**Kick-off: tracked bomb disposal robot**

Police and airport bomb disposal teams want a remotely driven tracked robot. Its arm carries water disruptors to a suspect object while the crew stays under cover. We plan 25 a year.

**Getting there**
- Pass a 900 mm clear doorway. At most 1,500 mm long over the tracks; the arm may reach beyond them.
- At most 300 kg, for the vans' lifts.
- 3.5 km/h on the level, 20° loading ramps, 120 mm kerbs, 100 mm ground clearance, and turns on the spot.
- Two hours of mixed work from a 48 V supply, which matches the teams' chargers.

**Doing the job**
- Put the muzzle 1.6 m ahead of the tracks at table height and, closer in, anywhere from 300 mm to 2.5 m above the floor.
- Stay upright on level ground with the arm stretched to either side.
- Give a second shot without driving back. The disruptor is a certified unit: 1.8 kg, 44 mm across, held only by a groove 40 mm across and 16 mm wide. It holds 0.25 kg of water and kicks with 37.5 N s.
- Tools mount on an ISO 9409-1-50-4-M6 face.

**Safety and service**
- A stop button or a lost radio link must halt all motion and block firing. Video and arm position must stay live.
- The arm must hold its pose without power.
- Work in rain, dust and the spray of its own shots.
- Electronics and batteries must be reachable with the arm in place.

**Making it**
We have our own machine shop, sheet-metal and welding bays and electronics bench. Regular suppliers do castings, forgings, plastics, rubber, springs, grinding, heat treatment, coating and circuit boards.

## Design

**What the loads are**

At the 300 kg limit, a 20° ramp asks 300 × 9.81 × sin 20° = 1,007 N, and rolling resistance of a tenth adds 277 N. Turning on the spot is as hard: with friction of 0.7 and 714 mm of track on the floor, each track must push with about 570 N against the sideways scrub, plus 147 N of rolling.

The shot is the arm's worst load. A bare 1.8 kg barrel takes up 37.5² / (2 × 1.8) = 391 J.

**Fitting the suspension through a door**

The hull is 464 mm wide and each track 150 mm. Springs between hull and track would add about 40 mm a side and bring the width to 874 mm, which leaves 13 mm each side in the doorway. So arms and shocks lie in the track's middle plane, between twin wheel discs. The width is then 794 mm.

Each side has four road wheels, the first on an arm shared with the idler. At 248 kg an even share is 304 N a wheel. The rear springs, 22 N/mm and closed 14 mm, start from 308 N, or about 320 to 350 N at the wheel. Full bump there is 18 mm at the shock and 17 to 18 mm at the wheel; the front road wheel rises only about 8 mm. That is short travel, for rubble.

The upper rollers stand on springs and tension the track. They can rise 22 mm, and slots in their brackets set out wear.

**Driving the tracks**

Twelve teeth at 65 mm pitch move 780 mm a turn, at a radius of 124 mm. Two 86 N m gearmotors pull 2 × 86 / 0.124 = 1,387 N, against 1,284 N on the ramp. A spot turn needs (570 + 147) × 0.124 = 89 N m a side, briefly over the rating but far below the 200 N m peak.

The sprocket has its own shaft in two 6206 bearings, so track pull stays out of the gearbox. Their centres are only 24 mm apart, so the outer one carries 3.4 times the pull: 5.5 kN at peak, before pretension.

**Taming the shot**

Held rigidly, the barrel would pass its whole blow to the gears. So each barrel slides 265 mm on two guide rods and pulls out two hydraulic dampers. The bare barrel would still need 391 / (0.8 × 0.265) = 1,844 N. A milled sleeve and the damper tubes bring the moving mass to 3.55 kg; the energy falls to 198 J and the force to 935 N.

Barrels fire one at a time, on the joint brakes. The interlock allows it only while the line of fire passes within 400 mm of shoulder and elbow, which keeps the steady recoil moment there to 935 × 0.4 = 374 N m.

**An arm of five joints**

Aiming by turning the tracks would move the stretched muzzle about 42 mm for each degree, so the arm stands on a turret. Shoulder, elbow and wrist set height and angle; a roll joint turns the tool.

Linear actuators would be simple, but cannot swing the elbow through 210°. Planetary gears could, yet 8 arcminutes of backlash is 5 mm at the muzzle. Each joint therefore gets a frameless motor, strain wave gear, crossed roller bearing and spring-applied brake in a sealed drum.

| Joint | Level arm asks, N m (estimate) | Rated | Brake at output |
|---|---|---|---|
| Shoulder | 467 with conduit | 523 | 800 |
| Elbow | 201 | 250 | 800 |
| Wrist | 80 | 87 | 208 |

Quick starts ask a tenth more. That leaves the shoulder 2% of its rating, with a drive peak of 1,046 N m behind it, and puts the wrist at 88 N m, just over its gear's rating but far below the 229 N m that the gear takes repeatedly. The turret has 250 N m; an offset barrel twists it with 935 × 0.076 = 71 N m. The roll has 21 N m, which would just hold the 12.8 kg tool 167 mm off its axis; the barrels are drawn evenly on either side of it. Weight and shot tilt the turret bearing with an estimated 1,220 N m at worst (1,080 from the shoulder, plus 935 × 0.149), of the 2,080 it bears.

The upper arm is 6061 tube, 114.3 × 101.6 × 6.35 mm. At its milled end, less the dowel and screw holes, the section modulus is about 56,000 mm³. An estimated shot peak of 1,080 N m gives 19 MPa there. The cranked forearm is a welded box of 5052 sheet.

**Making 25 a year**

That number does not carry dies or many patterns. Tub, hoods and box are laser-cut and folded 5052, welded, with bend radii of one thickness. Side frames are 9.53 mm 6061, pocketed from the back. Suspension arms are milled from 7075, with inner radii that suit a cutter. Drums, hubs and carriers are turned, and their holes made on the mill. Output hubs are C45 with ground, nickel-plated seal tracks. Only the tyres need moulds: three sizes serve 28 wheel discs.

Tracks, shocks, motors, gears, brakes, cameras, radio and batteries are bought.

**Power that stops, video that doesn't**

Steady level driving takes about 410 W (243 N at 1.13 m/s, two thirds efficient) and electronics and brakes about 110 W: 1,040 Wh in two hours. One 25 Ah pack gives 1,200 Wh, or 960 Wh if a fifth is kept back, so there are two.

Track drives and arm power lie behind two contactors in series. Computer, radio, cameras and joint logic lie ahead of them. Stop button and radio heartbeat feed a two-channel relay that drops contactors, brakes, drive torque and firing interlock together.

A 30 mm conduit carries the arm's leads outside the joints, through swivelling clips. Firing leads have their own cable and plugs, and a key switch on the tool.

**Assembly and service**

The side frames are built up with suspension on the bench and screwed to the tub from outside. Batteries and electronics follow, then the turret and shoulder, whose foot screws are reached from below before the hoods go on. Arm and tool come next, and the tracks last.

The hood is in three covers, parted at the turret, so the main one slides back under a standing arm. A hatch under the box lets the rear battery lift out and the front one follow.

**Check against the brief**

- Width: met, 794 mm of 900. Length over tracks: met, 1,301 mm of 1,500.
- Mass: met on paper. The group budget is 216 kg; the detailed pieces come to about 248 kg, still to be weighed.
- Speed: met, 4.06 km/h against 3.5. Ramp: met, with 8% in hand at 300 kg and 31% at 248 kg. Clearance: met, 115 mm against 100, measured standing as is usual. At full bump of the rear springs the tail dips by 22 to 26 mm, which leaves 89 to 93 mm, and a little less as the buffers give; rubble may touch there. Whether the buyer wants 100 mm there too is still to be asked; if so, the belly's tail must rise by more than 11 mm. Spot turns: met, on peak torque. Kerb: to be tested.
- Two hours at 48 V: met on paper, with 2,400 Wh; to be tested. The teams must still tell us whether their chargers suit 15 LiFePO4 cells, which charge to about 54.8 V.
- Reach: met. The muzzle gets 2,210 mm from the shoulder, 1,800 mm ahead of the tracks and 3.0 m up. Pointing 58° down, it stands 269 mm above the floor, and its feeler 232 mm.
- Stability: met. Even at 216 kg, 2,119 N × 0.397 m = 841 N m holds against 467 N m.
- Second shot: missed until the firing field is settled. The layout has both barrels; recoil is to be tested. At the edge of the firing field, estimated peaks of 1,080 N m at the shoulder and 250 N m at the wrist exceed the brakes, which may slip a little. The wrist peak also passes its gear's repeated limit of 229 N m, and if that gear cracks, the brake behind it no longer holds the tool. Before release, the interlock must therefore be set to allow only shots whose peaks stay under brakes and gear limit; this smaller field has to be worked out and tested, and may cost steep shots, but must still cover the brief's muzzle heights. Outside the field the wrist gear could be overloaded, so the interlock is essential.
- Tool face: met, with four M6 on a 50 mm circle and a 63 mm rim. Disruptor grip: not shown yet. The clamp halves are drawn 16 mm wide, like the groove, so their play must be toleranced before release. Holding without power: met by the brakes above.
- Stop with live video and arm position: met in the circuit; to be tested.
- Rain, dust and spray: to be tested. The roller stems have no wiper, so their bushes are wear parts.
- Access with the arm in place: met, with a 394 × 338 mm hatch for packs of 140 × 330 mm, though the box must come off to reach the hatch, and the arm's conduit must be freed before the main hood comes off.

Other trade-offs: the recoil damper is made to order. The box lid stops at 95°, because with the arm parked 15° behind upright it would meet the conduit at 97°. One chip on each driver board has no vias under its thermal pad; this stays open until they are added or its temperature at full load is shown to stay within its limit. The elbow saddle is milled from its front and both sides; accessory threads in its top would take a fourth set-up, so it has none. The wrist neck takes more milling set-ups than it needs: its four radial screw holes face four ways, and should be drilled in one clamping on a dividing head. The model still has the neck's extra set-ups and the tail's low clearance at full bump, and still lacks the barrel clamps' tolerances and the smaller firing field.

design.py (build123d, millimetres) builds the pieces and their assembly, and ends with product, the parts list, where each made piece names the folder of its shop programs. Its other words: bodies: what moves as one, the first standing still; joins: how the copies of a body hold; joints: a tree, each at 0 in the pose drawn; stops: copies that meet at the end of a range; loops: pins that close a linkage; couples: gears, screws, belts and cables; rolls: how it runs on the floor; springs: their two ends; cables: drawn only; order: each copy with the way it comes from, and how far; show: about six seconds of the product at work; along: threaded on before the wire is fixed; yearly: how many are made in a year; spec: the ratings, loads, sizes and flows of such a product; drives: what moves each axis; tools: tool points with their payload; tolerances: datums, sizes and fits that matter, by piece. Part 1 of 6:

FILE: design.py
"""Tracked bomb disposal robot with a five-axis arm and a twin water disruptor.

x runs to the rear from the turret axis, z up from the floor; the robot's left side is -y.
"""

import math
from collections import defaultdict
from types import SimpleNamespace as Sizes

from build123d import *


# Stock
T1, T2, T2_5, T3, T5, T6, T10, T13, T16 = 0.91, 1.9, 2.28, 3.04, 4.76, 6.35, 9.53, 12.7, 15.88
PITCH = {2.5: 0.45, 3: 0.5, 4: 0.7, 5: 0.8, 6: 1, 8: 1.25, 10: 1.5, 12: 1.75, 16: 2}
CLEAR = {2.5: 2.9, 3: 3.4, 4: 4.5, 5: 5.5, 6: 6.6, 8: 9, 10: 11, 12: 13.5, 16: 17.5}
CAP_HEAD = {2.5: (4.5, 2), 3: (5.5, 2.5), 4: (7, 3), 5: (8.5, 4), 6: (10, 5), 8: (13, 6), 10: (16, 8), 12: (18, 10), 16: (24, 14)}  # ISO 4762: head, key
BUTTON_HEAD = {3: (5.7, 2), 4: (7.6, 2.5), 5: (9.5, 3), 6: (10.5, 4), 8: (14, 5), 10: (17.5, 6)}  # ISO 7380: head, key
CLINCH = {5: (6.4, 8.7, 2), 6: (8.7, 11, 4)}  # self-clinching nut: shank, body, height
SCREW_LENGTHS = (6, 8, 10, 12, 14, 16, 20, 25, 30, 35, 40, 45, 50, 55, 60, 65, 70, 80, 90, 100, 110)
TIGHT, PRESS, SLIP = 0.02, 0.06, 0.04  # interference of a bearing seat and of a press fit; play of a pilot
DOWEL_PLAY = 0.03  # a dowel is pressed into one piece, and its mates are reamed so much over size
DOWEL_PLACE = Sizes(hub=0.02, link=0.03, foot=0.04)  # position tolerance of dowel holes; it grows with the width of the pattern

# Running gear, as (x, z)
TRACK_Y, TRACK_W, TRACK_PITCH, TRACK_LINKS = 322, 150, 65, 44  # the course round the wheels is 2860 on the cords
BELT_T, TREAD_H, HORN_H = 12, 16, 23
ROAD_D, IDLER_D, ROLLER_D, TYRE_T = 130, 170, 110, 4
DISC_IN, DISC_WEB, DISC_OUT, CAP_OUT = 32, 39, 62, 70  # from the track's middle plane
ROAD_Z = ROAD_D / 2 + BELT_T + TREAD_H
ROAD_WHEELS = [(72 + 234 * k, ROAD_Z) for k in range(3)]
ARM_WHEEL, ARM_EAR = (103, -126), (99, -69)  # from the arm's pivot
ARM_PIVOTS = [(x - ARM_WHEEL[0], z - ARM_WHEEL[1]) for x, z in ROAD_WHEELS]
BOGIE_PIVOT = (-77, 163)
BOGIE_IDLER, BOGIE_WHEEL, BOGIE_FORK, BOGIE_EAR = (-219, 97), (-97, ROAD_Z - BOGIE_PIVOT[1]), (-144, 0), (-138, 42)  # from its pivot
ROLLERS = [(26, 361), (493, 361)]
SPROCKET, SPROCKET_TEETH, SPROCKET_ROOT, SPROCKET_TIP, SPROCKET_BELT = (746, 191), 12, 105, 125, 118
SPROCKET_PCD, DRIVE_PCD, TOOTH_GAP = 78, 100, 8
WHEEL_SEAT, CLIP_GROOVE, BUSH_SEAT, AXLE_THREAD = 47 - TIGHT, 49.5, 28, (20, 1.5, 14)
AXLE_TIP, AXLE_FLATS, POST_FLATS = 9, 13, 46  # for the spanner that holds against the nut or screw
HUB_BORE, HUB_KEY, HUB_FROM, HUB_TO = 30, 8, 30, 78  # the sprocket hub on its shaft
HUB_D, HUB_HALF, WEB_HALF, PIVOT_D, CAP_PCD = 60, 20, 9, 56, 46
SHOCK_L, SHOCK_ANGLES, SHOCK_BUMP = 136, (69, 70, 82), 18
FRONT_SHOCK_L, FRONT_SHOCK_ANGLE, FRONT_SHOCK_BUMP = 116, 38, 10
SHOCK_DROOP, SHOCK_THREAD, PISTON_AT, BUFFER_L, BUFFER_SQUEEZE = 4, 26, 72, 12, 5
SPRING_D, SPRING_WIRE, ROLLER_WIRE, SPRING_SEAT, SHOCK_HEAD = 36, 4.5, 3.5, 26, 36
FRONT_SPRING_D, FRONT_WIRE, COLLAR_D, COLLAR_T = 38, 5.5, 38, 5  # the bogie's spring also bears the track's pull on the idler
LONG_SPRING, SHORT_SPRING = SHOCK_L - SHOCK_HEAD - SPRING_SEAT, FRONT_SHOCK_L - SHOCK_HEAD - SPRING_SEAT
BRACKET_SCREWS = [(26, 15), (42, 0)]  # from the shock's pin
BRACKET_PAD, BRACKET_PAD_AT, PAD_SCREWS = (44, 26), (33, 41), [(-12, 0), (12, 0)]
GUIDE_TOP, GUIDE_H, ROLLER_SPRING = 90, 36, 54  # the roller's guide, below its axle
# Rising, the two rollers take up 14 of track, and full bump of all arms frees 11. Their brackets' slots set out 15 more for tolerance and wear
ROLLER_DROP, ROLLER_RISE, GUIDE_RECESS, SET_DOWN, SET_UP = 12, 22, 14, 3, 20
GUIDE_FOOT, GUIDE_SCREWS = (68, 42, 9.5), [(-25, 29), (25, 29)]  # from the guide's top
STEM_W, STEM_PINS = 12, [(0, ROLLER_DROP - GUIDE_TOP + 2.5), (0, GUIDE_RECESS - GUIDE_TOP - GUIDE_H - ROLLER_RISE - 2.5)]
STEM_PIN_L, STEM_PLAY, BUSH_WALL, BUSH_PLAY, BUSH_FLANGE = 26, 0.2, 3, 0.1, (SPRING_D, 2)  # the stem slides in a plastic bush
STEM_WAY = (STEM_W + STEM_PLAY, 2 * WEB_HALF + STEM_PLAY)
GUIDE_BORE = tuple(side + 2 * BUSH_WALL for side in STEM_WAY)

# Hull and hood
HULL_FRONT, HULL_REAR, HULL_FLOOR, HULL_TOP, HULL_HALF = -275, 821, 115, 446, 232
CHIN_X, CHIN_Z = -180, 215
WALL_IN, FRAME_OUT = HULL_HALF - T5, HULL_HALF + T10
FRAME_FRONT, FRAME_WAIST, FRAME_TOP = -138, 186, 345
FRAME_SCREWS = [(-110, 215), (-35, 155), *[(x, 200) for x in (50, 150, 262, 385, 620)], (795, 320)]
FRAME_SKIN = 3  # left by the pockets in the side frame's back
FRAME_POCKETS = [(8, 213, 165, 260), (8, 213, 126, 284), (66, 213, 126, 333), (240, 213, 400, 260), (240, 213, 358, 333), (474, 213, 695, 252), (474, 213, 566, 284), (614, 284, 780, 333), (676, 246, 780, 333)]
RAIL, BATTERY_RAIL, PLATE_RAILS = 19.05, (195, 331.5), [(448, 268), (660, 268)]
RAILS, RAIL_SHIM = [BATTERY_RAIL, *PLATE_RAILS], 1
RAIL_HALF = WALL_IN - RAIL_SHIM
BULKHEAD_X, SEAT_TOP, SEAT_HALF, SEAT_WEB = 122, 560, 135, (118, 426)
SEAT_HOLE_PITCH, SEAT_HOLE_D, TRAY_RIM = 190, 40, 25  # lightening holes in the seat's corners; the rim on which a pack stands
BATTERY, BATTERY_X, BATTERY_POLES = (140, 330, 195), 278, [(45, -45), (45, 45)]
STRAP_X, STRAP_Z, STRAP_W, STRAP_T = 60, 14, 25, 1.5  # on the battery tray
PACKS = [(BATTERY_X + k * BATTERY[0] / 2, 0) for k in (-1, 1)]
GASKET_T, GASKET_GAP, SPACER_D = 3, 2, 9  # closed-cell foam, squeezed a third; the screws clamp through spacers
SKIRT_LOW, LEDGE_Z, LEDGE_IN = 392, 455, 200
HOOD_GAP, HOOD_SLOT, HOOD_SPACER_L, RIM_SEAL_H = 3, (11, 7), 7.5, 8.5  # the hood floats round the tub and lies on the rim seal
HOOD_FRONT, HOOD_REAR, HOOD_HALF = HULL_FRONT - HOOD_GAP, HULL_REAR + HOOD_GAP, HULL_HALF + HOOD_GAP + T3
HOOD_SCREW_Z, HOOD_SCREW_Y, TAIL_SCREW_X = 402, (-165, 0, 165), 760  # drilled through each hood's slots after welding, with the hood on blocks as high as the squeezed seal
DECK_Z, DECK_HALF, FOOT_HALF = 592, 133, 212  # inner faces of the ridge
RIDGE_FRONT, RIDGE_STEP, RIDGE_END = -130, 231, 697
NOSE_HALF, NOSE_Z = 88, 481
SEAM_X = -4  # nose hood and main hood part at the turret; the tail deck is a cover of its own
NOSE_END, TAIL_FRONT = SEAM_X - GASKET_GAP, RIDGE_END + GASKET_GAP
NOSE_SKIRT = Sizes(l=NOSE_END - HOOD_FRONT, mid=(NOSE_END + HOOD_FRONT) / 2, screws=(-110, 110))
SKIRT = Sizes(l=RIDGE_END - SEAM_X, mid=(RIDGE_END + SEAM_X) / 2, screws=(-270, -90, 90, 270))
SEAM_SCREWS, DECK_SCREWS = [(-14, 36), (-14, 132)], [(-120, 0), (120, 0)]  # the former measured up the slope
SLOPE = math.degrees(math.atan2(DECK_Z - LEDGE_Z, FOOT_HALF - DECK_HALF))
OUTLET_X, OUTLET_UP, OUTLET_THREAD = 14, 76, 25  # the conduit's outlet, measured up the slope
BOX_Z, BOX_X, BOX_L, BOX_W, BOX_H, LID_H = 489, 456, 446, 390, 111, 20
SHELF_Z, HATCH_RIM = BOX_Z - GASKET_GAP, 26
HANDLE_X, HANDLE_Z, LATCH_X, HINGE_Y = 10, 57, 153, 170
HANDLE_FLANGE, HANDLE_HOLE, HANDLE_GASKET, HANDLE_GAP = (140, 86), (114, 60), 1, 0.8
HANDLE_RIVETS = [(x, y) for x in (-62, -21, 21, 62) for y in (-37, 37)] + [(-64, 0), (64, 0)]
LATCH_RIVETS, KEEPER_RIVETS = [(-20, -34), (20, -34)], [(-15, 8), (15, 8)]
HINGE_RIVETS, LEAF_RIVETS = [(-9, -16), (9, -16)], [(-9, 9), (9, 9)]
BOX_SOCKETS = [(-140, 58), (-165, 34)]
LAMP_Y, LAMP_Z = 136, 329
STOP_BUTTON = (-190, 354)
ISOLATOR, CHARGE_SOCKET = (-45, 200), (45, 200)
ANTENNA_X, ANTENNA_Y, ANTENNA_L = 780, 185, 930

# Arm; angles lie in the side view, anticlockwise from +x
PLATFORM_Z, PLATFORM_T, PLATFORM_L, PLATFORM_W = 665, 23, 220, 330
PEDESTAL_D, PEDESTAL_TOP, PEDESTAL_FLANGE, PEDESTAL_PCD = 172, 626, 214, 194
DECK_HOLE, STEP_PCD, NECK_SCREW_Z = PEDESTAL_D + 3, 166, 24
TURRET_RANGE, TURRET_STOP = 150, Sizes(angle=153, r=70, d=10, l=20, out=6, groove=11)  # a pin in the seal carrier runs in a groove under the platform
WATER_RIM, RIM_GROOVE = (100, 3), (88, 106)  # the carrier's rim stands up into the platform and keeps water off the seal
SHOULDER_Z, CHEEK_R, CHEEK_T = 790, 105, 44
UPPER_L, UPPER_ANGLE, UPPER_DEPTH, UPPER_W, UPPER_WALL = 675, 75, 114.3, 101.6, 6.35
TUBE_FROM, TUBE_SHORT, TUBE_EDGE, COLLAR_TOP = 100, 145, 7, 138
UPPER_SEAT, ELBOW_TAIL, WRIST_TAIL = (112.5, 100), 198, 146  # the tube is milled to this depth and width where it is held
COLLAR_SCREWS = [(120, 20 * k) for k in range(-2, 3)]
ELBOW_SCREWS = [(-180, -30), (-180, 30), (-158, 0), (-112, 0)]
FOLD_SLOPE, FOLD_RELIEF = [(-94, 0), (1 - TUBE_SHORT, UPPER_DEPTH / 2)], 4  # the forearm's saddle and screw heads fold in ahead of this line
ROOT_L, ROOT_ANGLE, ROOT_DEPTH, CRANK, LOWER_L, LOWER_DEPTH, FOREARM_W = 205, 187.5, 114, 46, 405, 90, 96
FOREARM_FROM, FOREARM_SHORT = 92, 72
CHEEK_POCKETS = {"Elbow": [(-146, 13, -90, 47, 27), (-146, -47, -90, -13, 27)], "Wrist": [(-115, -18, -64, 18, 15)]}
ELBOW_DOWELS, WRIST_DOWELS = Sizes(d=10, l=30, spots=[(-160, -34), (-160, 34)]), Sizes(d=8, l=24, spots=[(-112, -29), (-112, 29)])
COLLAR_DOWELS, ROOT_DOWELS = Sizes(d=10, l=20, spots=[(120, -22), (120, 22)]), Sizes(d=10, l=20, spots=[(126, -34), (126, 34)])  # flush; they take the links' root moments
COLLAR_HALF, ROOT_PLUG, CHEEK_RIM = UPPER_DEPTH / 2 + 7, 48, 6
DOWEL_OUT, PLUG_PLAY = 11, 2  # a cheek's dowel stands out so far; an end block's play in its link, which shims fill under the screws
CHEEK_GRIP, SADDLE_GRIP = 9.5, 11  # metal under the screw heads
ROOT_SCREWS = [(106, -36), (106, 0), (106, 36)]
WRIST_SCREWS = [(x, y) for x in (-132, -92) for y in (-28, 28)]
UPPER_STUB, FOREARM_STUB, STUB_L = (433, -42), (-182, -8), 95
FOREARM_SOCKETS = [(-342, -16), (-386, -16)]  # along from the wrist, across
COIL_SOCKET = (-262, 20)
KNEE_BLANK, SIDE_BLANKS, TOP_BLANKS, BLANK_HALF = (196, -33), [(-269, y) for y in (-33, -11, 11)], (150, 187), 30  # M4 for accessories, closed by screws
DOME_AT, DOME_TILT, DOME_Y, DOME_L, DOME_D = (200, -20), -20, 120, 195, 86  # its foot, in the forearm's frame
DOME_SCREWS = [(x, y) for x in (-46, -26) for y in (-24, 24)]
GUARD_R, GUARD_EYE, GUARD_WIRE, GUARD_L, GUARD_FOOT = 58, 32, 4, 208, 9  # the eye is as small as the rolls allow
GUARD_BAND, GUARD_HOOP_Z = (3, 5), 117
GUARD_HOOP = GUARD_R - (GUARD_WIRE + GUARD_BAND[0]) / 2
TOOL_ANGLE, ROLL_FACE, FLANGE_T, SOCKET_END, PIN_AT = 238, 246, 12, 336, 284
FLANGE_D, FLANGE_RECESS, SHANK_D = 63, (31.5, 6), 36
TOOL_BACK, TOOL_FRONT, TOOL_HALF, BARREL_Y = 385, 812, 46, 76
# A shot gives 37.5 N s to the 3.55 kg of barrel, sleeve and damper tubes, or 198 J. Two dampers that are 80% efficient take that with 935 N together over the stroke.
# Shots are fired on the brakes, one barrel at a time, and the interlock closes only while the line of fire passes within 400 of shoulder and elbow.
POST_AT, POST_Y, POST_D, GUIDE_PLATE, RECOIL = 435, 121, 12.7, 786, 265
SLEEVE, SLEEVE_L, CLAMP_L = (74, 86, 14), 100, 16  # width, height, corner
SLEEVE_AT = GUIDE_PLATE - SLEEVE_L
CLAMP_AT = SLEEVE_AT - CLAMP_L
DAMPER_D, DAMPER_ROD, DAMPER_THREAD, DAMPER_R, DAMPER_ANGLE, BREECH_HOLE, MUZZLE_HOLE = 18, 6, 12, 36, 125, 53.5, 50
DAMPER_BORE = 10  # of its inner tube
GUIDE_ROD, ROD_SEAT, ROD_BUSH = 10, 3, (12, 15)
CAMERA_AT, CAMERA_SOCKET = (0, 29), (-22, -37)  # the camera looks over the feeler
GROOVE_D, CLAMP_SCREW_X, CLAMP_LUG, CLAMP_EAR = 40, 30.5, 12, 30
JUNCTION, JUNCTION_AT, JUNCTION_SCREWS, JUNCTION_INLET, JUNCTION_EYE = (44, 33, 30), (0, -54.5, 262), (-10, 10), (0, -6), (-26, -2)
BARREL_PLUGS = {"left": Sizes(m=9, pitch=0.5, at=(11, -2)), "right": Sizes(m=12, pitch=1, at=(-10, -2))}  # neither fits the other's socket, or the camera's M8
BAND_AT, BAND_ANGLE, BAND_EYE = 110, -33, 50  # on the roll housing
SIDE_PLATE_AT, SIDE_PLATE_L, SIDE_PLATE_Y = 632, 70, 128
BREECH_AT, JACKET_AT, MUZZLE_AT, TIP_AT, BARREL_D = 467, GUIDE_PLATE, 968, 1012, 44
FEELER_L, FEELER_W = 58, 6
TRUNK_LEADS = {"bus": ((0, -3.5), 12), "video": ((-4, 6.5), 4), "firing": ((4, 6.5), 4)}  # the arm's leads in the outlet's sealing insert
CONDUIT_D, BRANCH_D, BRANCH_GRIP, PLUG_GRIP = 30, 14, 20, 11
RIB_PITCH, RIB_DEPTH = 7, 1.2  # of the conduit; the spans that flex are left smooth

# Joint drives: catalogue sizes of strain wave set, crossed roller bearing, seal, motor and brake
LARGE_BRAKE = Sizes(name="Large brake", d=84, l=17, pcd=76, screw=4, bore=14, key=5, key_l=12, torque=5, grams=520)
MEDIUM_BRAKE = Sizes(name="Medium brake", d=56, l=14, pcd=50, screw=3, bore=8, key=2, key_l=8, torque=1.3, grams=190)
SMALL_BRAKE = Sizes(name="Small brake", d=42, l=16, pcd=36, screw=3, bore=8, key=2, key_l=8, torque=0.5, grams=120)
LARGE_BOARD = Sizes(name="Large driver board", d=108, pcd=98, start=90, leads=(6, 4), sockets={"bus": (37, 10), "motor": (39, -10), "brake": (33, -21), "home": (31, 33)})
SMALL_BOARD = Sizes(name="Small driver board", d=58, pcd=50, start=80, leads=(3.6, 2.6), sockets={"bus": (14, 9.5), "motor": (16, -6), "brake": (9, -19), "home": (-21, 10)})
STANDOFF_L, BOARD_T = 20, 1.6
SHORT_STANDOFF_L = STANDOFF_L - MEDIUM_BRAKE.l
HOME_ANGLE, HOME_SWITCH, ROLL_MAGNET_R, TURRET_HOME_R, MAGNET_SEAT = 15, (4, 15), 24, 65, (6.1, 3)  # each home magnet passes within 1.5 of its switch
JOINT_ENCODER = Sizes(d=34, h=7, ear_t=2, pcd=56, start=135, shaft=10, flat=4)  # capacitive: it has no magnet, and the rotor's doesn't disturb it
LEAD_SLEEVE = (2, 4, 9)  # bore, diameter, length: guards the home switch's lead in pedestal and motor case
CRUSH, NIP = 1.4, 0.1  # an O-ring's corner seat, in cords, squeezes it 18%; the gap that lets carrier and clamp disc press on their bearing rings


def joint_sizes(**given):
    """Adds the stations along a joint's axis, measured from its output face."""
    j = Sizes(**given)
    j.z_bearing = j.seal[2] + 4
    j.z_disc = j.z_bearing + j.bearing[2]
    j.z_cup = j.z_disc + 5
    j.z_hub = j.z_cup + j.gear.l
    j.z_case = j.z_hub - j.gear.p
    j.z_spline = j.z_case - j.gear.w
    j.z_front = j.z_hub + 3
    j.z_stack = j.z_front + j.ball[3] + 2 + j.motor.winding
    j.z_rear = j.z_stack + j.motor.stack + j.motor.winding + 4
    j.z_brake = j.z_rear + j.ball[3] + 3
    j.z_board = j.z_brake + STANDOFF_L
    j.z_cap = j.length - j.cap_t
    j.cord = 1.5 if j.support else 1
    j.cap_pcd = (j.d + j.gear.d) / 2
    return j


GEAR_45 = Sizes(series="high-torque", size=45, ratio=160, torque=523, d=155, w=19, pcd=140, screw=8, l=58.5, pitch=114.3, boss=72, bore=36, boss_pcd=54, boss_n=8, boss_screw=12, p=8.2, hub=42, shaft=19, key=6, key_l=20, end_screw=6, grams=(1150, 460, 690))
GEAR_40 = Sizes(series="high-torque", size=40, ratio=160, torque=382, d=135, w=17, pcd=120, screw=6, l=53, pitch=101.6, boss=64, bore=32, boss_pcd=50, boss_n=8, boss_screw=10, p=7.4, hub=31, shaft=14, key=5, key_l=12, end_screw=5, grams=(850, 340, 510))
GEAR_25 = Sizes(series="high-torque", size=25, ratio=160, torque=87, d=85, w=10, pcd=75, screw=4, l=37, pitch=63.5, boss=40, bore=20, boss_pcd=30, boss_n=8, boss_screw=6, p=5.2, hub=25, shaft=11, key=4, key_l=10, end_screw=3, grams=(210, 84, 126))
GEAR_17 = Sizes(series="standard", size=17, ratio=120, torque=24, d=60, w=6.5, pcd=54, screw=3, l=32.5, pitch=43.2, boss=27.2, bore=11, boss_pcd=19, boss_n=6, boss_screw=5, p=4.6, hub=19, shaft=8, key=2, key_l=8, end_screw=3, grams=(75, 30, 45))
MOTOR_115 = Sizes(d=115, stack=30, winding=6.5, gap=87, bore=72, torque=5.2, amps=4.2, grams=(1080, 440))
MOTOR_85 = Sizes(d=85, stack=23, winding=5.5, gap=63, bore=51, torque=2.4, amps=3.5, grams=(464, 191))
MOTOR_60 = Sizes(d=60, stack=20, winding=4.5, gap=43, bore=33, torque=0.9, amps=1.4, grams=(235, 105))
MOTOR_40 = Sizes(d=40, stack=22, winding=3.5, gap=25.5, bore=17, torque=0.27, amps=1.2, grams=(125, 40))
SHOULDER = joint_sizes(name="Shoulder", d=188, length=240, flat=87, gear=GEAR_45, motor=MOTOR_115, brake=LARGE_BRAKE, board=LARGE_BOARD, bearing=(80, 120, 16), seal=(90, 110, 12), ball=(6904, 20, 37, 9), support=(6204, 20, 47, 14),
                       out=(66, 8, 10), dowel=(78, 6, 20), pilot=32, carrier=(150, 6), flange_t=8, cap_t=20, cap_screw=6, saddle=(8, 26, (-30, 0, 30)), saddle_half=58, web=18, plug=(16, 200))
ELBOW = joint_sizes(name="Elbow", d=160, length=190, flat=75, gear=GEAR_40, motor=MOTOR_85, brake=LARGE_BRAKE, board=LARGE_BOARD, bearing=(70, 100, 13), seal=(80, 95, 8), ball=(6902, 15, 28, 7), support=(6904, 20, 37, 9),
                    out=(62, 8, 6), dowel=(69, 5, 16), pilot=32, carrier=(128, 5), flange_t=7, cap_t=9, cap_screw=5, saddle=(6, 20, (-24, 0, 24)), saddle_half=50, web=12, plug=(16, 165))
WRIST = joint_sizes(name="Wrist", d=108, length=160, flat=51, gear=GEAR_25, motor=MOTOR_60, brake=MEDIUM_BRAKE, board=SMALL_BOARD, bearing=(40, 65, 10), seal=(45, 58, 7), ball=(6801, 12, 21, 5), support=(6902, 15, 28, 7),
                    out=(34, 8, 5), dowel=(38, 3, 10), pilot=20, carrier=(86, 4), flange_t=5, cap_t=8, cap_screw=4, saddle=(5, 11, (-44, 44)), saddle_half=49, web=10, plug=(12, 139))
ROLL = joint_sizes(name="Roll", d=78, length=150, flat=0, gear=GEAR_17, motor=MOTOR_40, brake=SMALL_BRAKE, board=SMALL_BOARD, bearing=(50, 80, 13), seal=(55, 70, 8), ball=(6800, 10, 19, 5), support=None,
                   out=(44, 8, 4), dowel=(44, 3, 10), pilot=20, carrier=(87.5, 3), flange_t=4, cap_t=22, cap_screw=4, saddle=None, plug=(12, 72))
TURRET_JOINT = joint_sizes(**vars(ELBOW) | dict(name="Turret", length=197, bearing=SHOULDER.bearing, seal=SHOULDER.seal, out=(72, 8, 8), dowel=(76, 6, 20), carrier=(140, 6)))
ROLL_RIM, ROLL_COLLAR, ROLL_SPIGOT, RIM_SCREW_ANGLE = 96, 94, 71, 240
RIM_FLAT = 1.5  # seats the rim's screw, and keeps its head clear of the recoiling breeches
NECK_GROOVE = Sizes(d=68.6, z=ROLL.length - 5, w=2.1, ring=(68.5, 1.5))  # its O-ring lies behind the radial screws, squeezed 20%


# ---------------------------------------------------------------- Features

DOWN = (Align.CENTER, Align.CENTER, Align.MAX)
UP = (Align.CENTER, Align.CENTER, Align.MIN)
CUT = Mode.SUBTRACT
CENTRE = [(0, 0)]


def polar(r, angle, at=(0, 0)):
    return at[0] + r * math.cos(math.radians(angle)), at[1] + r * math.sin(math.radians(angle))


def plus(a, b):
    return a[0] + b[0], a[1] + b[1]


def bolt_circle(pcd, count, start=0.0, at=(0, 0)):
    return [polar(pcd / 2, start + 360 * k / count, at) for k in range(count)]


def corners(dx, dy, at=(0, 0)):
    return [(at[0] + i * dx / 2, at[1] + k * dy / 2) for i, k in ((-1, -1), (1, -1), (1, 1), (-1, 1))]


def oblong(x0, y0, x1, y1, r=0):
    return [(x0, y0, r), (x1, y0, r), (x1, y1, r), (x0, y1, r)]


def both_sides(half):
    """An outline that is symmetric about the x axis."""
    return half + [(p[0], -p[1], *p[2:]) for p in reversed(half)]


def top(z):
    return Plane.XY.offset(z)


def under(z):
    return Plane((0, 0, z), x_dir=(1, 0, 0), z_dir=(0, 0, -1))


def flank(y):
    """A face that looks along y, away from the middle; its x is the piece's x."""
    return Plane((0, y, 0), x_dir=(1, 0, 0), z_dir=(0, math.copysign(1, y), 0))


def end(x, way=1):
    """A face that looks along x; its x is the piece's y."""
    return Plane((x, 0, 0), x_dir=(0, 1, 0), z_dir=(way, 0, 0))


def radial_faces(radius, z, count):
    return [Plane((*polar(radius, a), z), x_dir=(0, 0, 1), z_dir=(*polar(1, a), 0)) for a in range(0, 360, 360 // count)]


def outline(points):
    """A sketch through corners (x, y) or (x, y, radius)."""
    area = sum(a[0] * b[1] - b[0] * a[1] for a, b in zip(points, points[1:] + points[:1]))
    with BuildSketch(mode=Mode.PRIVATE) as shape:
        Polygon(*[p[:2] for p in (points if area > 0 else points[::-1])], align=None)
        for radius in sorted({p[2] for p in points if len(p) > 2 and p[2]}):
            fillet([v for v in shape.vertices() if any(p[2:] == (radius,) and math.dist(p[:2], (v.X, v.Y)) < 1e-4 for p in points)], radius)
    return shape.sketch


def prism(shape, z0, z1, plane=Plane.XY, mode=Mode.ADD):
    """Extrudes a sketch, or a list of corners, between two heights over a plane."""
    sketch = outline(shape) if isinstance(shape, list) else shape
    extrude(plane.offset(z0) * sketch, amount=z1 - z0, dir=plane.z_dir, mode=mode)


def turned(*profile, plane=Plane.XY, mode=Mode.ADD):
    """Revolves corners (diameter, z) or (diameter, z, chamfer) about the plane's normal."""
    spots, points = [Vector(p[0] / 2, p[1]) for p in profile], []
    for k, (p, here) in enumerate(zip(profile, spots)):
        points += [here + (near - here).normalized() * p[2] for near in (spots[k - 1], spots[(k + 1) % len(spots)])] if len(p) > 2 else [here]
    revolve(plane.location * Plane.XZ.location * outline([(p.X, p.Y) for p in points]), Axis(plane.origin, plane.z_dir), mode=mode)


def boss(d, z0, z1, spots=CENTRE, plane=Plane.XY, mode=Mode.ADD):
    with Locations(plane.offset(z0)), Locations(*spots):
        Cylinder(d / 2, z1 - z0, align=UP, mode=mode)


def bored(face, spots, d, depth):
    boss(d, -depth, 0, spots, face, CUT)


def drilled(face, spots, d, depth):
    """Blind holes that end in the drill's point."""
    bored(face, spots, d, depth)
    with Locations(face.offset(-depth)), Locations(*spots):
        Cone(0, d / 2, 0.3 * d, align=DOWN, mode=CUT)


def tapped(face, spots, m, depth):
    """Blind threads, with the core hole running on under them."""
    bored(face, spots, m, depth)
    drilled(face, spots, round(m - PITCH[m] + 0.001, 1), depth + 2 * PITCH[m])


def reamed(face, spots, d, depth):
    """Blind dowel holes, with the drilled hole running on under them."""
    bored(face, spots, d, depth)
    drilled(face, spots, round(d - 0.2, 1), depth + 1.5)


def counterbored(face, spots, m, through, sink):
    bored(face, spots, CLEAR[m], through)
    bored(face, spots, math.ceil(CAP_HEAD[m][0] + 0.5), sink)


def countersunk(face, spots, m, through):
    """For ISO 10642 heads."""
    bored(face, spots, CLEAR[m], through)
    with Locations(face), Locations(*spots):
        Cone(0, 1.12 * m, 1.12 * m, align=DOWN, mode=CUT)


def seat(face, spot, d, depth, lead=0.5):
    """A fitted bore with its lead-in."""
    turned((0, 0), (d + 2 * lead, 0), (d, -lead), (d, -depth), (0, -depth), plane=Plane(face.location * Pos(*spot)), mode=CUT)


def slot(face, spot, length, width, depth, angle=0, mode=CUT):
    with BuildSketch(face, mode=Mode.PRIVATE) as shape:
        with Locations(spot):
            SlotOverall(length, width, rotation=angle)
    extrude(shape.sketch, amount=-depth, mode=mode)


def hexagon(flats, z0, z1, mode=Mode.ADD):
    prism(bolt_circle(flats / math.cos(math.pi / 6), 6), z0, z1, mode=mode)


KEYS = {2: (2, 1.2), 4: (4, 2.5), 5: (5, 3), 6: (6, 3.5), 8: (7, 4)}  # DIN 6885: width: height, depth in the shaft


def key_seat(d, z, width, length):
    slot(end(d / 2), (0, z), length, width, KEYS[width][1], 90)


def keyway_top(d, width):
    return d / 2 + KEYS[width][0] - KEYS[width][1] + 0.3


def keyway(d, width, z0, z1):
    prism(oblong(0, -width / 2, keyway_top(d, width), width / 2), z0, z1, mode=CUT)


def folded(line, t):
    """The section of bent sheet that lies left of a line, with an inner radius of one thickness."""
    spots = [Vector(*p) for p in line]
    ways = [(b - a).normalized() for a, b in zip(spots, spots[1:])]
    near, far = [], []
    for k, p in enumerate(spots):
        a, b = ways[max(k - 1, 0)], ways[min(k, len(ways) - 1)]
        q = p + Vector(-a.Y - b.Y, a.X + b.X) * (t / (1 + a.dot(b)))
        radii = (0, 0) if a is b else (2 * t, t) if a.cross(b).Z > 0 else (t, 2 * t)
        near.append((p.X, p.Y, radii[0]))
        far.append((q.X, q.Y, radii[1]))
    return near + far[::-1]


def plate(points, t, *holes):
    """A flat piece with groups of holes (spots, diameter)."""
    with BuildPart() as piece:
        prism(points, 0, t)
        for spots, d in holes:
            bored(top(t), spots, d, t)
    return piece.part


def ring(bore, d, width, edge=0.3):
    with BuildPart() as piece:
        turned((bore, 0, edge), (d, 0, edge), (d, width, edge), (bore, width, edge))
    return piece.part


def screw_length(m, grip, bite=1.4):
    return next(n for n in SCREW_LENGTHS if n >= grip + bite * m)


def thread_depth(m, grip, bite=1.4):
    return round(screw_length(m, grip, bite) - grip + 1.6 * PITCH[m], 1)


# ---------------------------------------------------------------- Running gear


def wheel_disc(d):
    """One of a pair; z runs outward from the track's middle plane."""
    rim = d - 2 * TYRE_T
    with BuildPart() as disc:
        turned((20, 14, 0.5), (28, 14, 0.5), (28, 22), (56, 26), (HUB_D, DISC_IN), (rim, DISC_IN, 1), (rim, DISC_OUT, 1), (rim - 8, DISC_OUT, 1), (rim - 8, DISC_WEB), (20, DISC_WEB, 0.5))
        tapped(top(DISC_WEB), bolt_circle(CAP_PCD, 4), 4, 9.5)
    return disc.part


def make_road_wheel():
    return wheel_disc(ROAD_D)


def make_idler_wheel():
    return wheel_disc(IDLER_D)


def make_roller_wheel():
    return wheel_disc(ROLLER_D)


def tyre(d):
    with BuildPart() as band:
        turned((d - 2 * TYRE_T, 0), (d, 0, 1), (d, DISC_OUT - DISC_IN, 1), (d - 2 * TYRE_T, DISC_OUT - DISC_IN))
    return band.part


def make_road_tyre():
    return tyre(ROAD_D)


def make_idler_tyre():
    return tyre(IDLER_D)


def make_roller_tyre():
    return tyre(ROLLER_D)


def make_hub_cap():
    high = CAP_OUT - DISC_WEB
    with BuildPart() as cap:
        turned((37, 0, 0.5), (HUB_D, 0, 0.5), (HUB_D, high, 2), (0, high), (0, high - 3), (37, high - 3))
        counterbored(top(high), bolt_circle(CAP_PCD, 4), 4, high, 4)
    return cap.part


def make_wheel_axle():
    """A headed live axle that clamps both discs on two 6204 bearings; M20 x 1.5, with flats on its outer tip"""
    free, neck = 20 - SLIP, DISC_WEB - 1 + AXLE_THREAD[2]
    with BuildPart() as axle:
        turned((0, -DISC_WEB - 5), (30, -DISC_WEB - 5, 1), (30, -DISC_WEB), (20 + TIGHT / 2, -DISC_WEB), (20 + TIGHT / 2, 14), (free, 15), (free, DISC_WEB - 5),
               (17.6, DISC_WEB - 5), (17.6, DISC_WEB - 1), (20, DISC_WEB - 1), (20, neck, 1.2), (16, neck), (16, neck + AXLE_TIP, 0.5), (0, neck + AXLE_TIP))
        for side in (-1, 1):
            prism(oblong(-10, side * AXLE_FLATS / 2, 10, side * 10), neck + 1, neck + AXLE_TIP, mode=CUT)
    return axle.part


def wheel_hub(spot):
    """The seat of two 6204 bearings, between a lip and a DIN 472 circlip"""
    boss(HUB_D, -HUB_HALF, HUB_HALF, [spot])
    bored(top(HUB_HALF), [spot], 41, 2 * HUB_HALF)
    seat(top(HUB_HALF), spot, WHEEL_SEAT, HUB_HALF + 14)
    boss(CLIP_GROOVE, 14, 15.85, [spot], mode=CUT)


def suspension_arm(wheels, bars, ear):
    """An arm about its pivot; bars are (from, to, width)."""
    with BuildPart() as arm:
        with BuildSketch():
            Circle(PIVOT_D / 2)
            with Locations(*wheels):
                Circle(HUB_D / 2)
            for a, b, width in bars:
                SlotCenterPoint(((a[0] + b[0]) / 2, (a[1] + b[1]) / 2), b, width)
            offset(amount=9)
            offset(amount=-9)
        extrude(amount=WEB_HALF, both=True)
        boss(PIVOT_D, -HUB_HALF, HUB_HALF)
        for spot in wheels:
            wheel_hub(spot)
        for face in (top(HUB_HALF), under(-HUB_HALF)):
            bored(face, CENTRE, 37, 6)
            seat(face.offset(-6), (0, 0), BUSH_SEAT, 14)
            tapped(face, bolt_circle(CAP_PCD, 4, 45), 4, 8.5)
        bored(top(WEB_HALF), [ear], 8, 2 * WEB_HALF)
    return arm.part


def make_swing_arm():
    return suspension_arm([ARM_WHEEL], [((0, 0), ARM_WHEEL, 34), (ARM_WHEEL, ARM_EAR, 22)], ARM_EAR)


def make_bogie_arm():
    return suspension_arm([BOGIE_IDLER, BOGIE_WHEEL], [((0, 0), BOGIE_FORK, 34), (BOGIE_IDLER, BOGIE_WHEEL, 36), (BOGIE_FORK, BOGIE_EAR, 22)], BOGIE_EAR)


def make_pivot_post():
    """z runs outward from the side frame, in which its spigot sits."""
    mid = TRACK_Y - FRAME_OUT
    with BuildPart() as post:
        turned((0, -9), (30 - SLIP, -9, 1), (30 - SLIP, 0), (50, 0, 0.5), (50, 10), (35, 40), (35, mid - 15.6), (24.95, mid - 15.6), (24.95, mid + 15.6, 1), (0, mid + 15.6))
        for side in (-1, 1):
            prism(oblong(side * POST_FLATS / 2, -20, side * 30, 20), 2, 20, mode=CUT)
        tapped(under(-9), CENTRE, 16, 32)
        tapped(top(mid + 15.6), CENTRE, 8, 18)
    return post.part


def make_end_washer():
    with BuildPart() as washer:
        turned((0, 0), (35, 0, 0.3), (35, 4, 0.3), (0, 4))
        bored(top(4), CENTRE, CLEAR[8], 4)
    return washer.part


def make_pivot_cap():
    with BuildPart() as cap:
        turned((18, 0), (PIVOT_D, 0, 0.5), (PIVOT_D, 6, 1), (0, 6), (0, 4.5), (18, 4.5))
        bored(top(6), bolt_circle(CAP_PCD, 4, 45), CLEAR[4], 6)
    return cap.part


def coil_spring(length, wire=SPRING_WIRE, d=SPRING_D):
    with BuildPart() as spring:
        boss(d, 0, length)
        bored(top(length), CENTRE, d - 2 * wire, length)
    return spring.part


def make_long_spring():
    """22 N/mm, 88 long when free."""
    return coil_spring(LONG_SPRING)


def make_short_spring():
    """68 N/mm, 64.5 long when free."""
    return coil_spring(SHORT_SPRING, FRONT_WIRE, FRONT_SPRING_D)


def make_roller_spring():
    """6.4 N/mm, 92 long when free."""
    return coil_spring(ROLLER_SPRING, ROLLER_WIRE)


def shock_bracket(hand):
    """About the shock's pin; z runs from the track's middle plane to the robot's left."""
    foot, nose = hand * (FRAME_OUT - TRACK_Y), hand * 17
    inner, outer = (under(foot), top(nose)) if hand > 0 else (top(foot), under(nose))
    with BuildPart() as block:
        prism([(-10, -11, 3), (52, -11, 2), (52, 28, 2), (15, 28, 2), (-10, 4, 3)], min(foot, nose), max(foot, nose))
        prism(oblong(-20, -20, 14, 40), -7, 7, mode=CUT)
        bored(outer, CENTRE, 8, 30)
        tapped(outer.offset(-30), CENTRE, 6, 13)
        tapped(inner, [(x, -hand * y) for x, y in BRACKET_SCREWS], 8, 18)
    return block.part


def make_left_shock_bracket():
    return shock_bracket(1)


def make_right_shock_bracket():
    return shock_bracket(-1)


def make_bracket_pad():
    """Takes the thrust of the shock bracket under it."""
    return plate([(*p, 2) for p in corners(*BRACKET_PAD)], T6, (PAD_SCREWS, CLEAR[6]))


def pin_recess():
    """The stem's lower cross pin rises into it."""
    slot(under(-GUIDE_H), (0, 0), STEM_PIN_L + 4, 9, GUIDE_RECESS, 90)


def make_roller_bracket():
    """z runs up from its top face, +y to the side frame. The slots in its foot set the track's tension"""
    reach, (wide, high, t) = TRACK_Y - FRAME_OUT, GUIDE_FOOT
    half = [(20, -20, 2), (20, reach - t, 8.5), (wide / 2, reach - t), (wide / 2, reach)]
    with BuildPart() as block:
        prism(half + [(-p[0], *p[1:]) for p in reversed(half)], -GUIDE_H, 0)
        prism(oblong(-wide / 2, reach - t, wide / 2, reach), 0, high)
        prism(corners(*GUIDE_BORE), -GUIDE_H, 0, mode=CUT)
        bored(top(0), CENTRE, BUSH_FLANGE[0] + 1, BUSH_FLANGE[1])
        prism(oblong(-14, 22, 14, reach - t - 4, 8.5), -GUIDE_H, 0, mode=CUT)
        pin_recess()
        for x, z in GUIDE_SCREWS:
            slot(flank(reach), (x, (SET_UP - SET_DOWN) / 2 - z), SET_UP + SET_DOWN + CLEAR[8], CLEAR[8], t, 90)
    return block.part


def make_guide_bush():
    """Lines the roller bracket, which clocks it; the spring stands on its flange and holds it down"""
    with BuildPart() as bush:
        prism(corners(*(side - BUSH_PLAY for side in GUIDE_BORE)), -GUIDE_H, 0)
        boss(BUSH_FLANGE[0], -BUSH_FLANGE[1], 0)
        prism(corners(*STEM_WAY), -GUIDE_H, 0, mode=CUT)
        pin_recess()
    return bush.part


def make_roller_carrier():
    """Its rectangular stem slides in the bracket's bush between two cross pins"""
    with BuildPart() as carrier:
        with BuildSketch():
            Circle(HUB_D / 2)
            Rectangle(38, 36, align=(Align.CENTER, Align.MAX))
            Rectangle(STEM_W, 6 - STEM_PINS[1][1], align=(Align.CENTER, Align.MAX))
            offset(amount=4.2)
            offset(amount=-4.2)
        extrude(amount=WEB_HALF, both=True)
        wheel_hub((0, 0))
        bored(top(WEB_HALF), STEM_PINS, 5, 2 * WEB_HALF)
    return carrier.part


def make_sprocket():
    step = 360 / SPROCKET_TEETH
    tooth = [(SPROCKET_ROOT, TOOTH_GAP, 5), (SPROCKET_TIP, step / 2 - 3, 4), (SPROCKET_TIP, step / 2 + 3, 4), (SPROCKET_ROOT, step - TOOTH_GAP, 5)]
    with BuildPart() as wheel:
        prism([(*polar(r, a + step * k), edge) for k in range(SPROCKET_TEETH) for r, a, edge in tooth], 0, T16)
        with BuildSketch() as windows:
            Circle(86)
            Circle(55, mode=CUT)
            for k in range(3):
                Rectangle(200, 20, rotation=60 * k, mode=CUT)
            fillet(windows.vertices(), 8)
        extrude(amount=T16, mode=CUT)
        bored(top(T16), CENTRE, 50.3, T16)
        bored(top(T16), bolt_circle(SPROCKET_PCD, 3), CLEAR[10], T16)
    return wheel.part


def make_sprocket_cap():
    with BuildPart() as cap:
        boss(110, 0, T5)
        bored(top(T5), bolt_circle(SPROCKET_PCD, 3), CLEAR[10], T5)
    return cap.part


SPROCKET_SEAT = TRACK_Y - FRAME_OUT - T16 / 2  # the final drive's z runs outward from the side frame


def make_sprocket_hub():
    with BuildPart() as hub:
        turned((HUB_BORE, HUB_FROM, 0.5), (40, HUB_FROM, 1), (40, 46), (52, 52), (52, 59), (100, 59, 1), (100, SPROCKET_SEAT, 0.5), (50, SPROCKET_SEAT), (50, 86, 1), (38, 86, 0.5), (38, HUB_TO), (HUB_BORE, HUB_TO, 0.5))
        keyway(HUB_BORE, HUB_KEY, HUB_FROM, HUB_TO)
        bored(top(SPROCKET_SEAT), bolt_circle(SPROCKET_PCD, 3), 10, SPROCKET_SEAT - 59)
    return hub.part


def make_sprocket_shaft():
    """Its collar lies between two 6206 bearings"""
    fit = 30 + TIGHT / 2
    with BuildPart() as shaft:
        turned((0, -72), (25 - SLIP, -72, 1), (25 - SLIP, -14), (fit, -14, 1), (fit, 6), (37, 6), (37, 14), (fit, 14), (fit, 30), (30 - SLIP, 31), (30 - SLIP, 77.5, 1), (0, 77.5))
        key_seat(25, -50, 8, 32)
        key_seat(30, 56, 8, 32)
        tapped(top(77.5), CENTRE, 8, 18)
    return shaft.part


def make_shaft_housing():
    fit = 62 - TIGHT
    with BuildPart() as housing:
        turned((fit, -17.5, 0.5), (80 - SLIP, -17.5, 1), (80 - SLIP, 0), (118, 0, 0.5), (118, 10, 1), (78, 10), (78, 42, 1), (62, 42, 1), (62, 34), (55, 34), (55, 30), (fit, 30),
               (fit, -10), (65, -10), (65, -12.15), (fit, -12.15))
        bored(top(10), bolt_circle(DRIVE_PCD, 4, 45), CLEAR[8], 10)
    return housing.part


# ---------------------------------------------------------------- Hull

POSTS = [BOGIE_PIVOT, *ARM_PIVOTS]
SHOCK_PINS = [polar(FRONT_SHOCK_L, FRONT_SHOCK_ANGLE, plus(BOGIE_PIVOT, BOGIE_EAR))] + [polar(SHOCK_L, a, plus(p, ARM_EAR)) for p, a in zip(ARM_PIVOTS, SHOCK_ANGLES)]
GUIDE_HOLES = [plus((x, z - GUIDE_TOP), p) for x, z in ROLLERS for p in GUIDE_SCREWS]
BRACKET_HOLES = [plus(p, q) for p in SHOCK_PINS for q in BRACKET_SCREWS]
PADS = [plus(p, BRACKET_PAD_AT) for p in SHOCK_PINS]
PAD_HOLES = [plus(p, q) for p in PADS for q in PAD_SCREWS]
SIDE_HOLES = bolt_circle(DRIVE_PCD, 4, 45, SPROCKET) + RAILS
HULL_LINE = [(HULL_FRONT, HULL_TOP), (HULL_FRONT, CHIN_Z), (CHIN_X, HULL_FLOOR), (HULL_REAR, HULL_FLOOR), (HULL_REAR, HULL_TOP)]
SIDE_SCREWS = [(s.mid + x, HOOD_SCREW_Z) for s in (NOSE_SKIRT, SKIRT) for x in s.screws] + [(TAIL_SCREW_X, HOOD_SCREW_Z)]
END_SCREWS = [(y, HOOD_SCREW_Z) for y in HOOD_SCREW_Y]
LAMPS = [(-LAMP_Y, LAMP_Z), (LAMP_Y, LAMP_Z)]


def make_belly():
    with BuildPart() as belly:
        prism(folded(HULL_LINE, T5), -WALL_IN, WALL_IN, Plane.XZ)
        bored(end(HULL_FRONT + T5), LAMPS, 22.3, T5)
        bored(end(HULL_REAR), [STOP_BUTTON, ISOLATOR, CHARGE_SOCKET], 22.3, T5)  # IEC 60947-5-1 panel holes
        for x in (HULL_FRONT + T5, HULL_REAR):
            bored(end(x), END_SCREWS, 4, T5)
    return belly.part


def make_side_wall():
    """The screw heads on the side frame's back lie in its large holes"""
    edge = [HULL_LINE[0], *[(*p, 2 * T5) for p in HULL_LINE[1:-1]], HULL_LINE[-1]]
    return plate(edge, T5, (POSTS, 47), (BRACKET_HOLES, 15), ([SPROCKET], 80.4), (SIDE_HOLES, CLEAR[8]), (FRAME_SCREWS + PAD_HOLES, CLINCH[6][0]), (SIDE_SCREWS, 4))


def side_frame(hand):
    low, rear = HULL_FLOOR + 8, HULL_REAR - 8
    edge = [(*p, 10) for p in ((FRAME_FRONT, low), (-45, low), (15, FRAME_WAIST), (630, FRAME_WAIST), (690, low), (rear, low), (rear, FRAME_TOP), (FRAME_FRONT, FRAME_TOP))]
    with BuildPart() as frame:
        add(plate(edge, T10, (POSTS, 30.2), ([SPROCKET], 80.2), (SIDE_HOLES + BRACKET_HOLES, CLEAR[8]), (FRAME_SCREWS + PAD_HOLES, CLEAR[6]), (GUIDE_HOLES, 8)))
        for pocket in FRAME_POCKETS:
            prism(oblong(*pocket, 10), -hand * FRAME_SKIN, T10 - hand * FRAME_SKIN, mode=CUT)
    return frame.part


def make_left_side_frame():
    return side_frame(1)


def make_right_side_frame():
    return side_frame(-1)

def make_bulkhead():
    """Two of these carry the turret seat"""
    low, high = HULL_FLOOR + T5, SEAT_TOP - T13
    half = [(WALL_IN - 45, low), (WALL_IN - 45, 335, 10), (WALL_IN, 335), (WALL_IN, 430), (185, 430), (SEAT_HALF - 8, high)]
    with BuildPart() as rib:
        prism(half + [(-p[0], *p[1:]) for p in reversed(half)], 0, T5)
        prism(oblong(-147, 150, 147, 330, 30), 0, T5, mode=CUT)
        prism(oblong(-105, 370, 105, 490, 30), 0, T5, mode=CUT)
    return rib.part


def make_seat_web():
    """Two of these lead the arm's fore and aft forces from the turret seat into the side walls"""
    with BuildPart() as web:
        prism(folded([(SEAT_WEB[0], SEAT_TOP - T13), SEAT_WEB, (WALL_IN, SEAT_WEB[1])], T3), -BULKHEAD_X, BULKHEAD_X, Plane.YZ)
    return web.part


def make_turret_seat():
    return plate(oblong(-SEAT_HALF, -SEAT_HALF, SEAT_HALF, SEAT_HALF, 8), T13, (CENTRE, ELBOW.d + 0.4), (bolt_circle(PEDESTAL_PCD, 12, 15), 8), (DECK_SCREWS, 5),
                 (corners(SEAT_HOLE_PITCH, SEAT_HOLE_PITCH), SEAT_HOLE_D))


def make_battery_tray():
    """Its corners stay open as drains"""
    a, b, high = BATTERY[0] + 4, BATTERY[1] / 2 + 4, 25
    with BuildPart() as pan:
        prism(folded([(-a, high), (-a, 0), (a, 0), (a, high)], T2), 3 * T2 - b, b - 3 * T2, Plane.XZ)
        prism(folded([(-b, high), (-b, 0), (b, 0), (b, high)], T2), 3 * T2 - a, a - 3 * T2, Plane.YZ)
        for y in (-b, b):
            slot(flank(y), (STRAP_X, -math.copysign(STRAP_Z, y)), STRAP_W + 5, 4, T2)
        for x in (-BATTERY[0], 0):
            prism(oblong(x + TRAY_RIM, TRAY_RIM - BATTERY[1] / 2, x + BATTERY[0] - TRAY_RIM, BATTERY[1] / 2 - TRAY_RIM, 15), 0, T2, mode=CUT)
    return pan.part


def make_cross_rail():
    """Ties the side frames together, over shims picked to suit the welded tub, and holds the front battery down or the electronics up"""
    with BuildPart() as rail:
        Box(RAIL, 2 * RAIL_HALF, RAIL)
        for y in (-RAIL_HALF, RAIL_HALF):
            tapped(flank(y), CENTRE, 8, 18)
        tapped(top(RAIL / 2), [(0, -MOUNT_Y), (0, MOUNT_Y)], 6, 14)
    return rail.part


PAD_T = 8
BATTERY_Z = HULL_FLOOR + T5 + T2


def make_battery_pad():
    return plate(corners(24, 310), PAD_T)


# Electronics: (length, width, height, [(x, y) of each copy]) on the plate
MOUNT_Y, MOUNT_H = 192, 15
PLATE_Z = PLATE_RAILS[0][1] + RAIL / 2 + MOUNT_H
MOUNTS = [(x, y) for x, _ in PLATE_RAILS for y in (-MOUNT_Y, MOUNT_Y)]
UNITS = {"Track drive": (130, 90, 34, [(722, -125), (722, 125)]), "Computer": (130, 110, 50, [(722, 0)]), "Radio": (80, 120, 32, [(600, 110)]), "Contactor": (80, 56, 62, [(600, -140), (512, -168)]),
         "Safety relay": (80, 32, 62, [(600, -188)]), "Main fuse": (80, 36, 34, [(600, -50)]), "Fuse block": (80, 36, 34, [(600, -90)]), "Ground bar": (110, 36, 24, [(487, -3)]),
         "Logic converter": (110, 62, 34, [(487, 140)]), "Video converter": (110, 62, 34, [(487, 55)])}
POWER_BOARD, POWER_BOARD_AT = (110, 100), (487, -80)
POWER_BOARD_HOLES = corners(POWER_BOARD[0] - 10, POWER_BOARD[1] - 10)
POWER_HEADERS = {"48 V in": (-22, -38), "Arm": (-45, -14), "Turret": (-45, 20), "24 V in": (-26, 40), "12 V in": (8, 40), "Radio": (28, 40), "Computer": (45, 22), "Standby in": (-10, 40),
                 "Safety": (45, -18), "Interlock": (26, -40), "Lamps": (6, -40)}
WIRE_WINDOW = (600, 9)
INTERLOCK, INTERLOCK_AT = (160, 110, 60), (100, -60)


def unit_feet(size, at=(0, 0)):
    return corners(size[0] - 10, size[1] - 14, at)


def make_electronics_plate():
    feet = [p for *size, spots in UNITS.values() for spot in spots for p in unit_feet(size, spot)]
    with BuildPart() as deck:
        add(plate(oblong(425, -206, 795, 206, 10), T5, (MOUNTS, CLEAR[6]), (feet, 4), ([plus(POWER_BOARD_AT, p) for p in POWER_BOARD_HOLES], 3)))
        prism([(*p, 8) for p in corners(76, 68, WIRE_WINDOW)], 0, T5, mode=CUT)
        for long, wide, spot in [(*POWER_BOARD, POWER_BOARD_AT), *[(*UNITS[name][:2], spot) for name in ("Computer", "Radio", "Contactor") for spot in UNITS[name][3]]]:
            prism([(*p, 8) for p in corners(long - 26, wide - 22, spot)], 0, T5, mode=CUT)
    return deck.part


# ---------------------------------------------------------------- Hood and box

RIDGE_LINE = [(-FOOT_HALF, LEDGE_Z), (-DECK_HALF, DECK_Z), (DECK_HALF, DECK_Z), (FOOT_HALF, LEDGE_Z)]
LEFT_SLOPE = Plane((0, -FOOT_HALF, LEDGE_Z), x_dir=(1, 0, 0), z_dir=(0, -math.sin(math.radians(SLOPE)), math.cos(math.radians(SLOPE)))).offset(T3)
RIGHT_SLOPE = Plane((0, FOOT_HALF, LEDGE_Z), x_dir=(1, 0, 0), z_dir=(0, math.sin(math.radians(SLOPE)), math.cos(math.radians(SLOPE)))).offset(T3)
BOX_SCREWS = corners(BOX_L - 30, BOX_W - 30) + corners(164, BOX_W - 30) + [(k * (BOX_L / 2 - 15), 0) for k in (-1, 1)]
HATCH = [(*p, 10) for p in corners(BOX_L - 2 * HATCH_RIM, BOX_W - 2 * HATCH_RIM)]
BOX_LEAD, BOX_LEADS = (-40, -60), bolt_circle(8, 3)


def slope_half(z):
    return FOOT_HALF - (z - LEDGE_Z) / math.tan(math.radians(SLOPE))


def ridge_section(front, rear, screw):
    prism(folded(RIDGE_LINE, T3), front, rear, Plane.YZ)
    bored(top(DECK_Z + T3), CENTRE, DECK_HOLE, T3)
    bored(top(DECK_Z + T3), [screw], CLEAR[6], T3)


def make_ridge():
    strip = (SHELF_Z - LEDGE_Z) / math.sin(math.radians(SLOPE))
    with BuildPart() as ridge:
        prism(oblong(RIDGE_STEP - 10, 0, RIDGE_END, strip), -T3, 0, LEFT_SLOPE)
        mirror(about=Plane.XZ)
        ridge_section(SEAM_X, RIDGE_STEP, DECK_SCREWS[1])
        bored(LEFT_SLOPE, [(OUTLET_X, OUTLET_UP)], OUTLET_THREAD + 0.3, T3)
    return ridge.part


def make_front_ridge():
    with BuildPart() as ridge:
        ridge_section(RIDGE_FRONT, NOSE_END, DECK_SCREWS[0])
        bored(LEFT_SLOPE, SEAM_SCREWS, CLEAR[6], T3)
        bored(RIGHT_SLOPE, [(x, -y) for x, y in SEAM_SCREWS], CLEAR[6], T3)
    return ridge.part


def make_hood_lug():
    """Welded under the main hood's edge, for a screw of the nose hood"""
    return plate(oblong(-10, -10, 26, 10, 3), T3, (CENTRE, CLINCH[5][0]))


def hood_slots(face, spots, depth=T3):
    for spot in spots:
        slot(face, spot, *HOOD_SLOT, depth)


def side_skirt(s):
    with BuildPart() as skirt:
        prism(folded([(HOOD_HALF, SKIRT_LOW), (HOOD_HALF, LEDGE_Z), (LEDGE_IN, LEDGE_Z)], T3), -s.l / 2, s.l / 2, Plane.YZ)
        hood_slots(flank(HOOD_HALF), [(x, -HOOD_SCREW_Z) for x in s.screws])
    return skirt.part


def make_skirt():
    return side_skirt(SKIRT)


def make_nose_skirt():
    return side_skirt(NOSE_SKIRT)


def make_front_ledge():
    """Lies on the rim seal between the nose skirts"""
    return plate(oblong(0, -LEDGE_IN, 20, LEDGE_IN), T3)


REAR_CAMERA, REAR_CAMERA_AT = (84, 78, 34), (772, 0)


def make_tail_deck():
    with BuildPart() as deck:
        prism(folded([(HOOD_HALF, SKIRT_LOW), (HOOD_HALF, LEDGE_Z), (-HOOD_HALF, LEDGE_Z), (-HOOD_HALF, SKIRT_LOW)], T3), TAIL_FRONT, HOOD_REAR, Plane.YZ)
        hood_slots(flank(-HOOD_HALF), [(TAIL_SCREW_X, HOOD_SCREW_Z)], 2 * HOOD_HALF)
        bored(top(LEDGE_Z), [(ANTENNA_X, -ANTENNA_Y), (ANTENNA_X, ANTENNA_Y), REAR_CAMERA_AT], 16.3, T3)  # N bulkhead mounts
    return deck.part


def end_skirt(*half):
    with BuildPart() as skirt:
        prism([*half, *[(-p[0], *p[1:]) for p in reversed(half)]], 0, T3)
        hood_slots(top(T3), END_SCREWS)
    return skirt.part


def make_front_skirt():
    return end_skirt((HOOD_HALF, SKIRT_LOW), (HOOD_HALF, LEDGE_Z), (NOSE_HALF, NOSE_Z))


def make_rear_skirt():
    return end_skirt((HOOD_HALF, SKIRT_LOW), (HOOD_HALF, LEDGE_Z, 2 * T3))


def make_step_plate():
    return plate([(-slope_half(SHELF_Z), SHELF_Z), (slope_half(SHELF_Z), SHELF_Z), (DECK_HALF, DECK_Z, T3), (-DECK_HALF, DECK_Z, T3)], T3)


def make_tail_plate():
    half = [(LEDGE_IN, LEDGE_Z - T3), (LEDGE_IN, LEDGE_Z), (FOOT_HALF, LEDGE_Z), (slope_half(SHELF_Z - T5), SHELF_Z - T5)]
    return plate(half + [(-y, z) for y, z in reversed(half)], T3)


def make_box_shelf():
    """The box covers its hatch, through which fuses and electronics are reached. The rear battery lifts straight out, and the front one slides after it"""
    half = slope_half(SHELF_Z)
    with BuildPart() as shelf:
        add(plate(oblong(RIDGE_STEP - T3 - BOX_X, -half, RIDGE_END - BOX_X, half), T5, (BOX_SCREWS, 4)))
        prism(HATCH, 0, T5, mode=CUT)
    return shelf.part


def make_hatch_gasket():
    with BuildPart() as gasket:
        add(plate([(*p, 8) for p in corners(BOX_L - 8, BOX_W - 8)], GASKET_T, (BOX_SCREWS, SPACER_D)))
        prism(HATCH, 0, GASKET_T, mode=CUT)
    return gasket.part


def facet(points, insets):
    """A flat face of the nose: its plane and its corners, each edge set in for the mitre."""
    spots = [Vector(p) for p in points]
    face = Plane(spots[0], x_dir=spots[1] - spots[0], z_dir=(spots[1] - spots[0]).cross(spots[2] - spots[0]))
    flat, shape = [face.to_local_coords(p) for p in spots], []
    for k, p in enumerate(flat):
        back, on = (flat[k - 1] - p).normalized(), (flat[(k + 1) % len(flat)] - p).normalized()
        q = p + (back * insets[k] + on * insets[k - 1]) / abs(back.cross(on).Z)
        shape.append((q.X, q.Y))
    return face, shape


NOSE_TIP, DECK_CORNER, RIDGE_FOOT = (HOOD_FRONT, -NOSE_HALF, NOSE_Z), (RIDGE_FRONT, -DECK_HALF, DECK_Z), (RIDGE_FRONT, -FOOT_HALF, LEDGE_Z)
NOSE_CHEEK = facet([NOSE_TIP, RIDGE_FOOT, DECK_CORNER], (1.7, 0, 0))
NOSE_FOOT = facet([NOSE_TIP, (HOOD_FRONT, 2 * T3 - HOOD_HALF, LEDGE_Z), RIDGE_FOOT], (0, 0, 1.7))
NOSE_L = math.hypot(RIDGE_FRONT - HOOD_FRONT, DECK_Z - NOSE_Z)
NOSE = Plane((HOOD_FRONT, 0, NOSE_Z), x_dir=(RIDGE_FRONT - HOOD_FRONT, 0, DECK_Z - NOSE_Z), z_dir=(NOSE_Z - DECK_Z, 0, RIDGE_FRONT - HOOD_FRONT))
YOKE_AT, YOKE_H, YOKE_HALF, DRIVE_CAMERA_TILT = 146, 52, 36, 27
YOKE_SCREWS = [(0, -20), (0, 20)]


def make_nose_plate():
    return plate(both_sides([(0, NOSE_HALF), (NOSE_L, DECK_HALF)]), T3, ([plus((YOKE_AT, 0), p) for p in YOKE_SCREWS], CLEAR[5]), ([(YOKE_AT, 0)], 12))


def make_nose_cheek():
    return plate(NOSE_CHEEK[1], T3)


def make_nose_foot():
    return plate(NOSE_FOOT[1], T3)
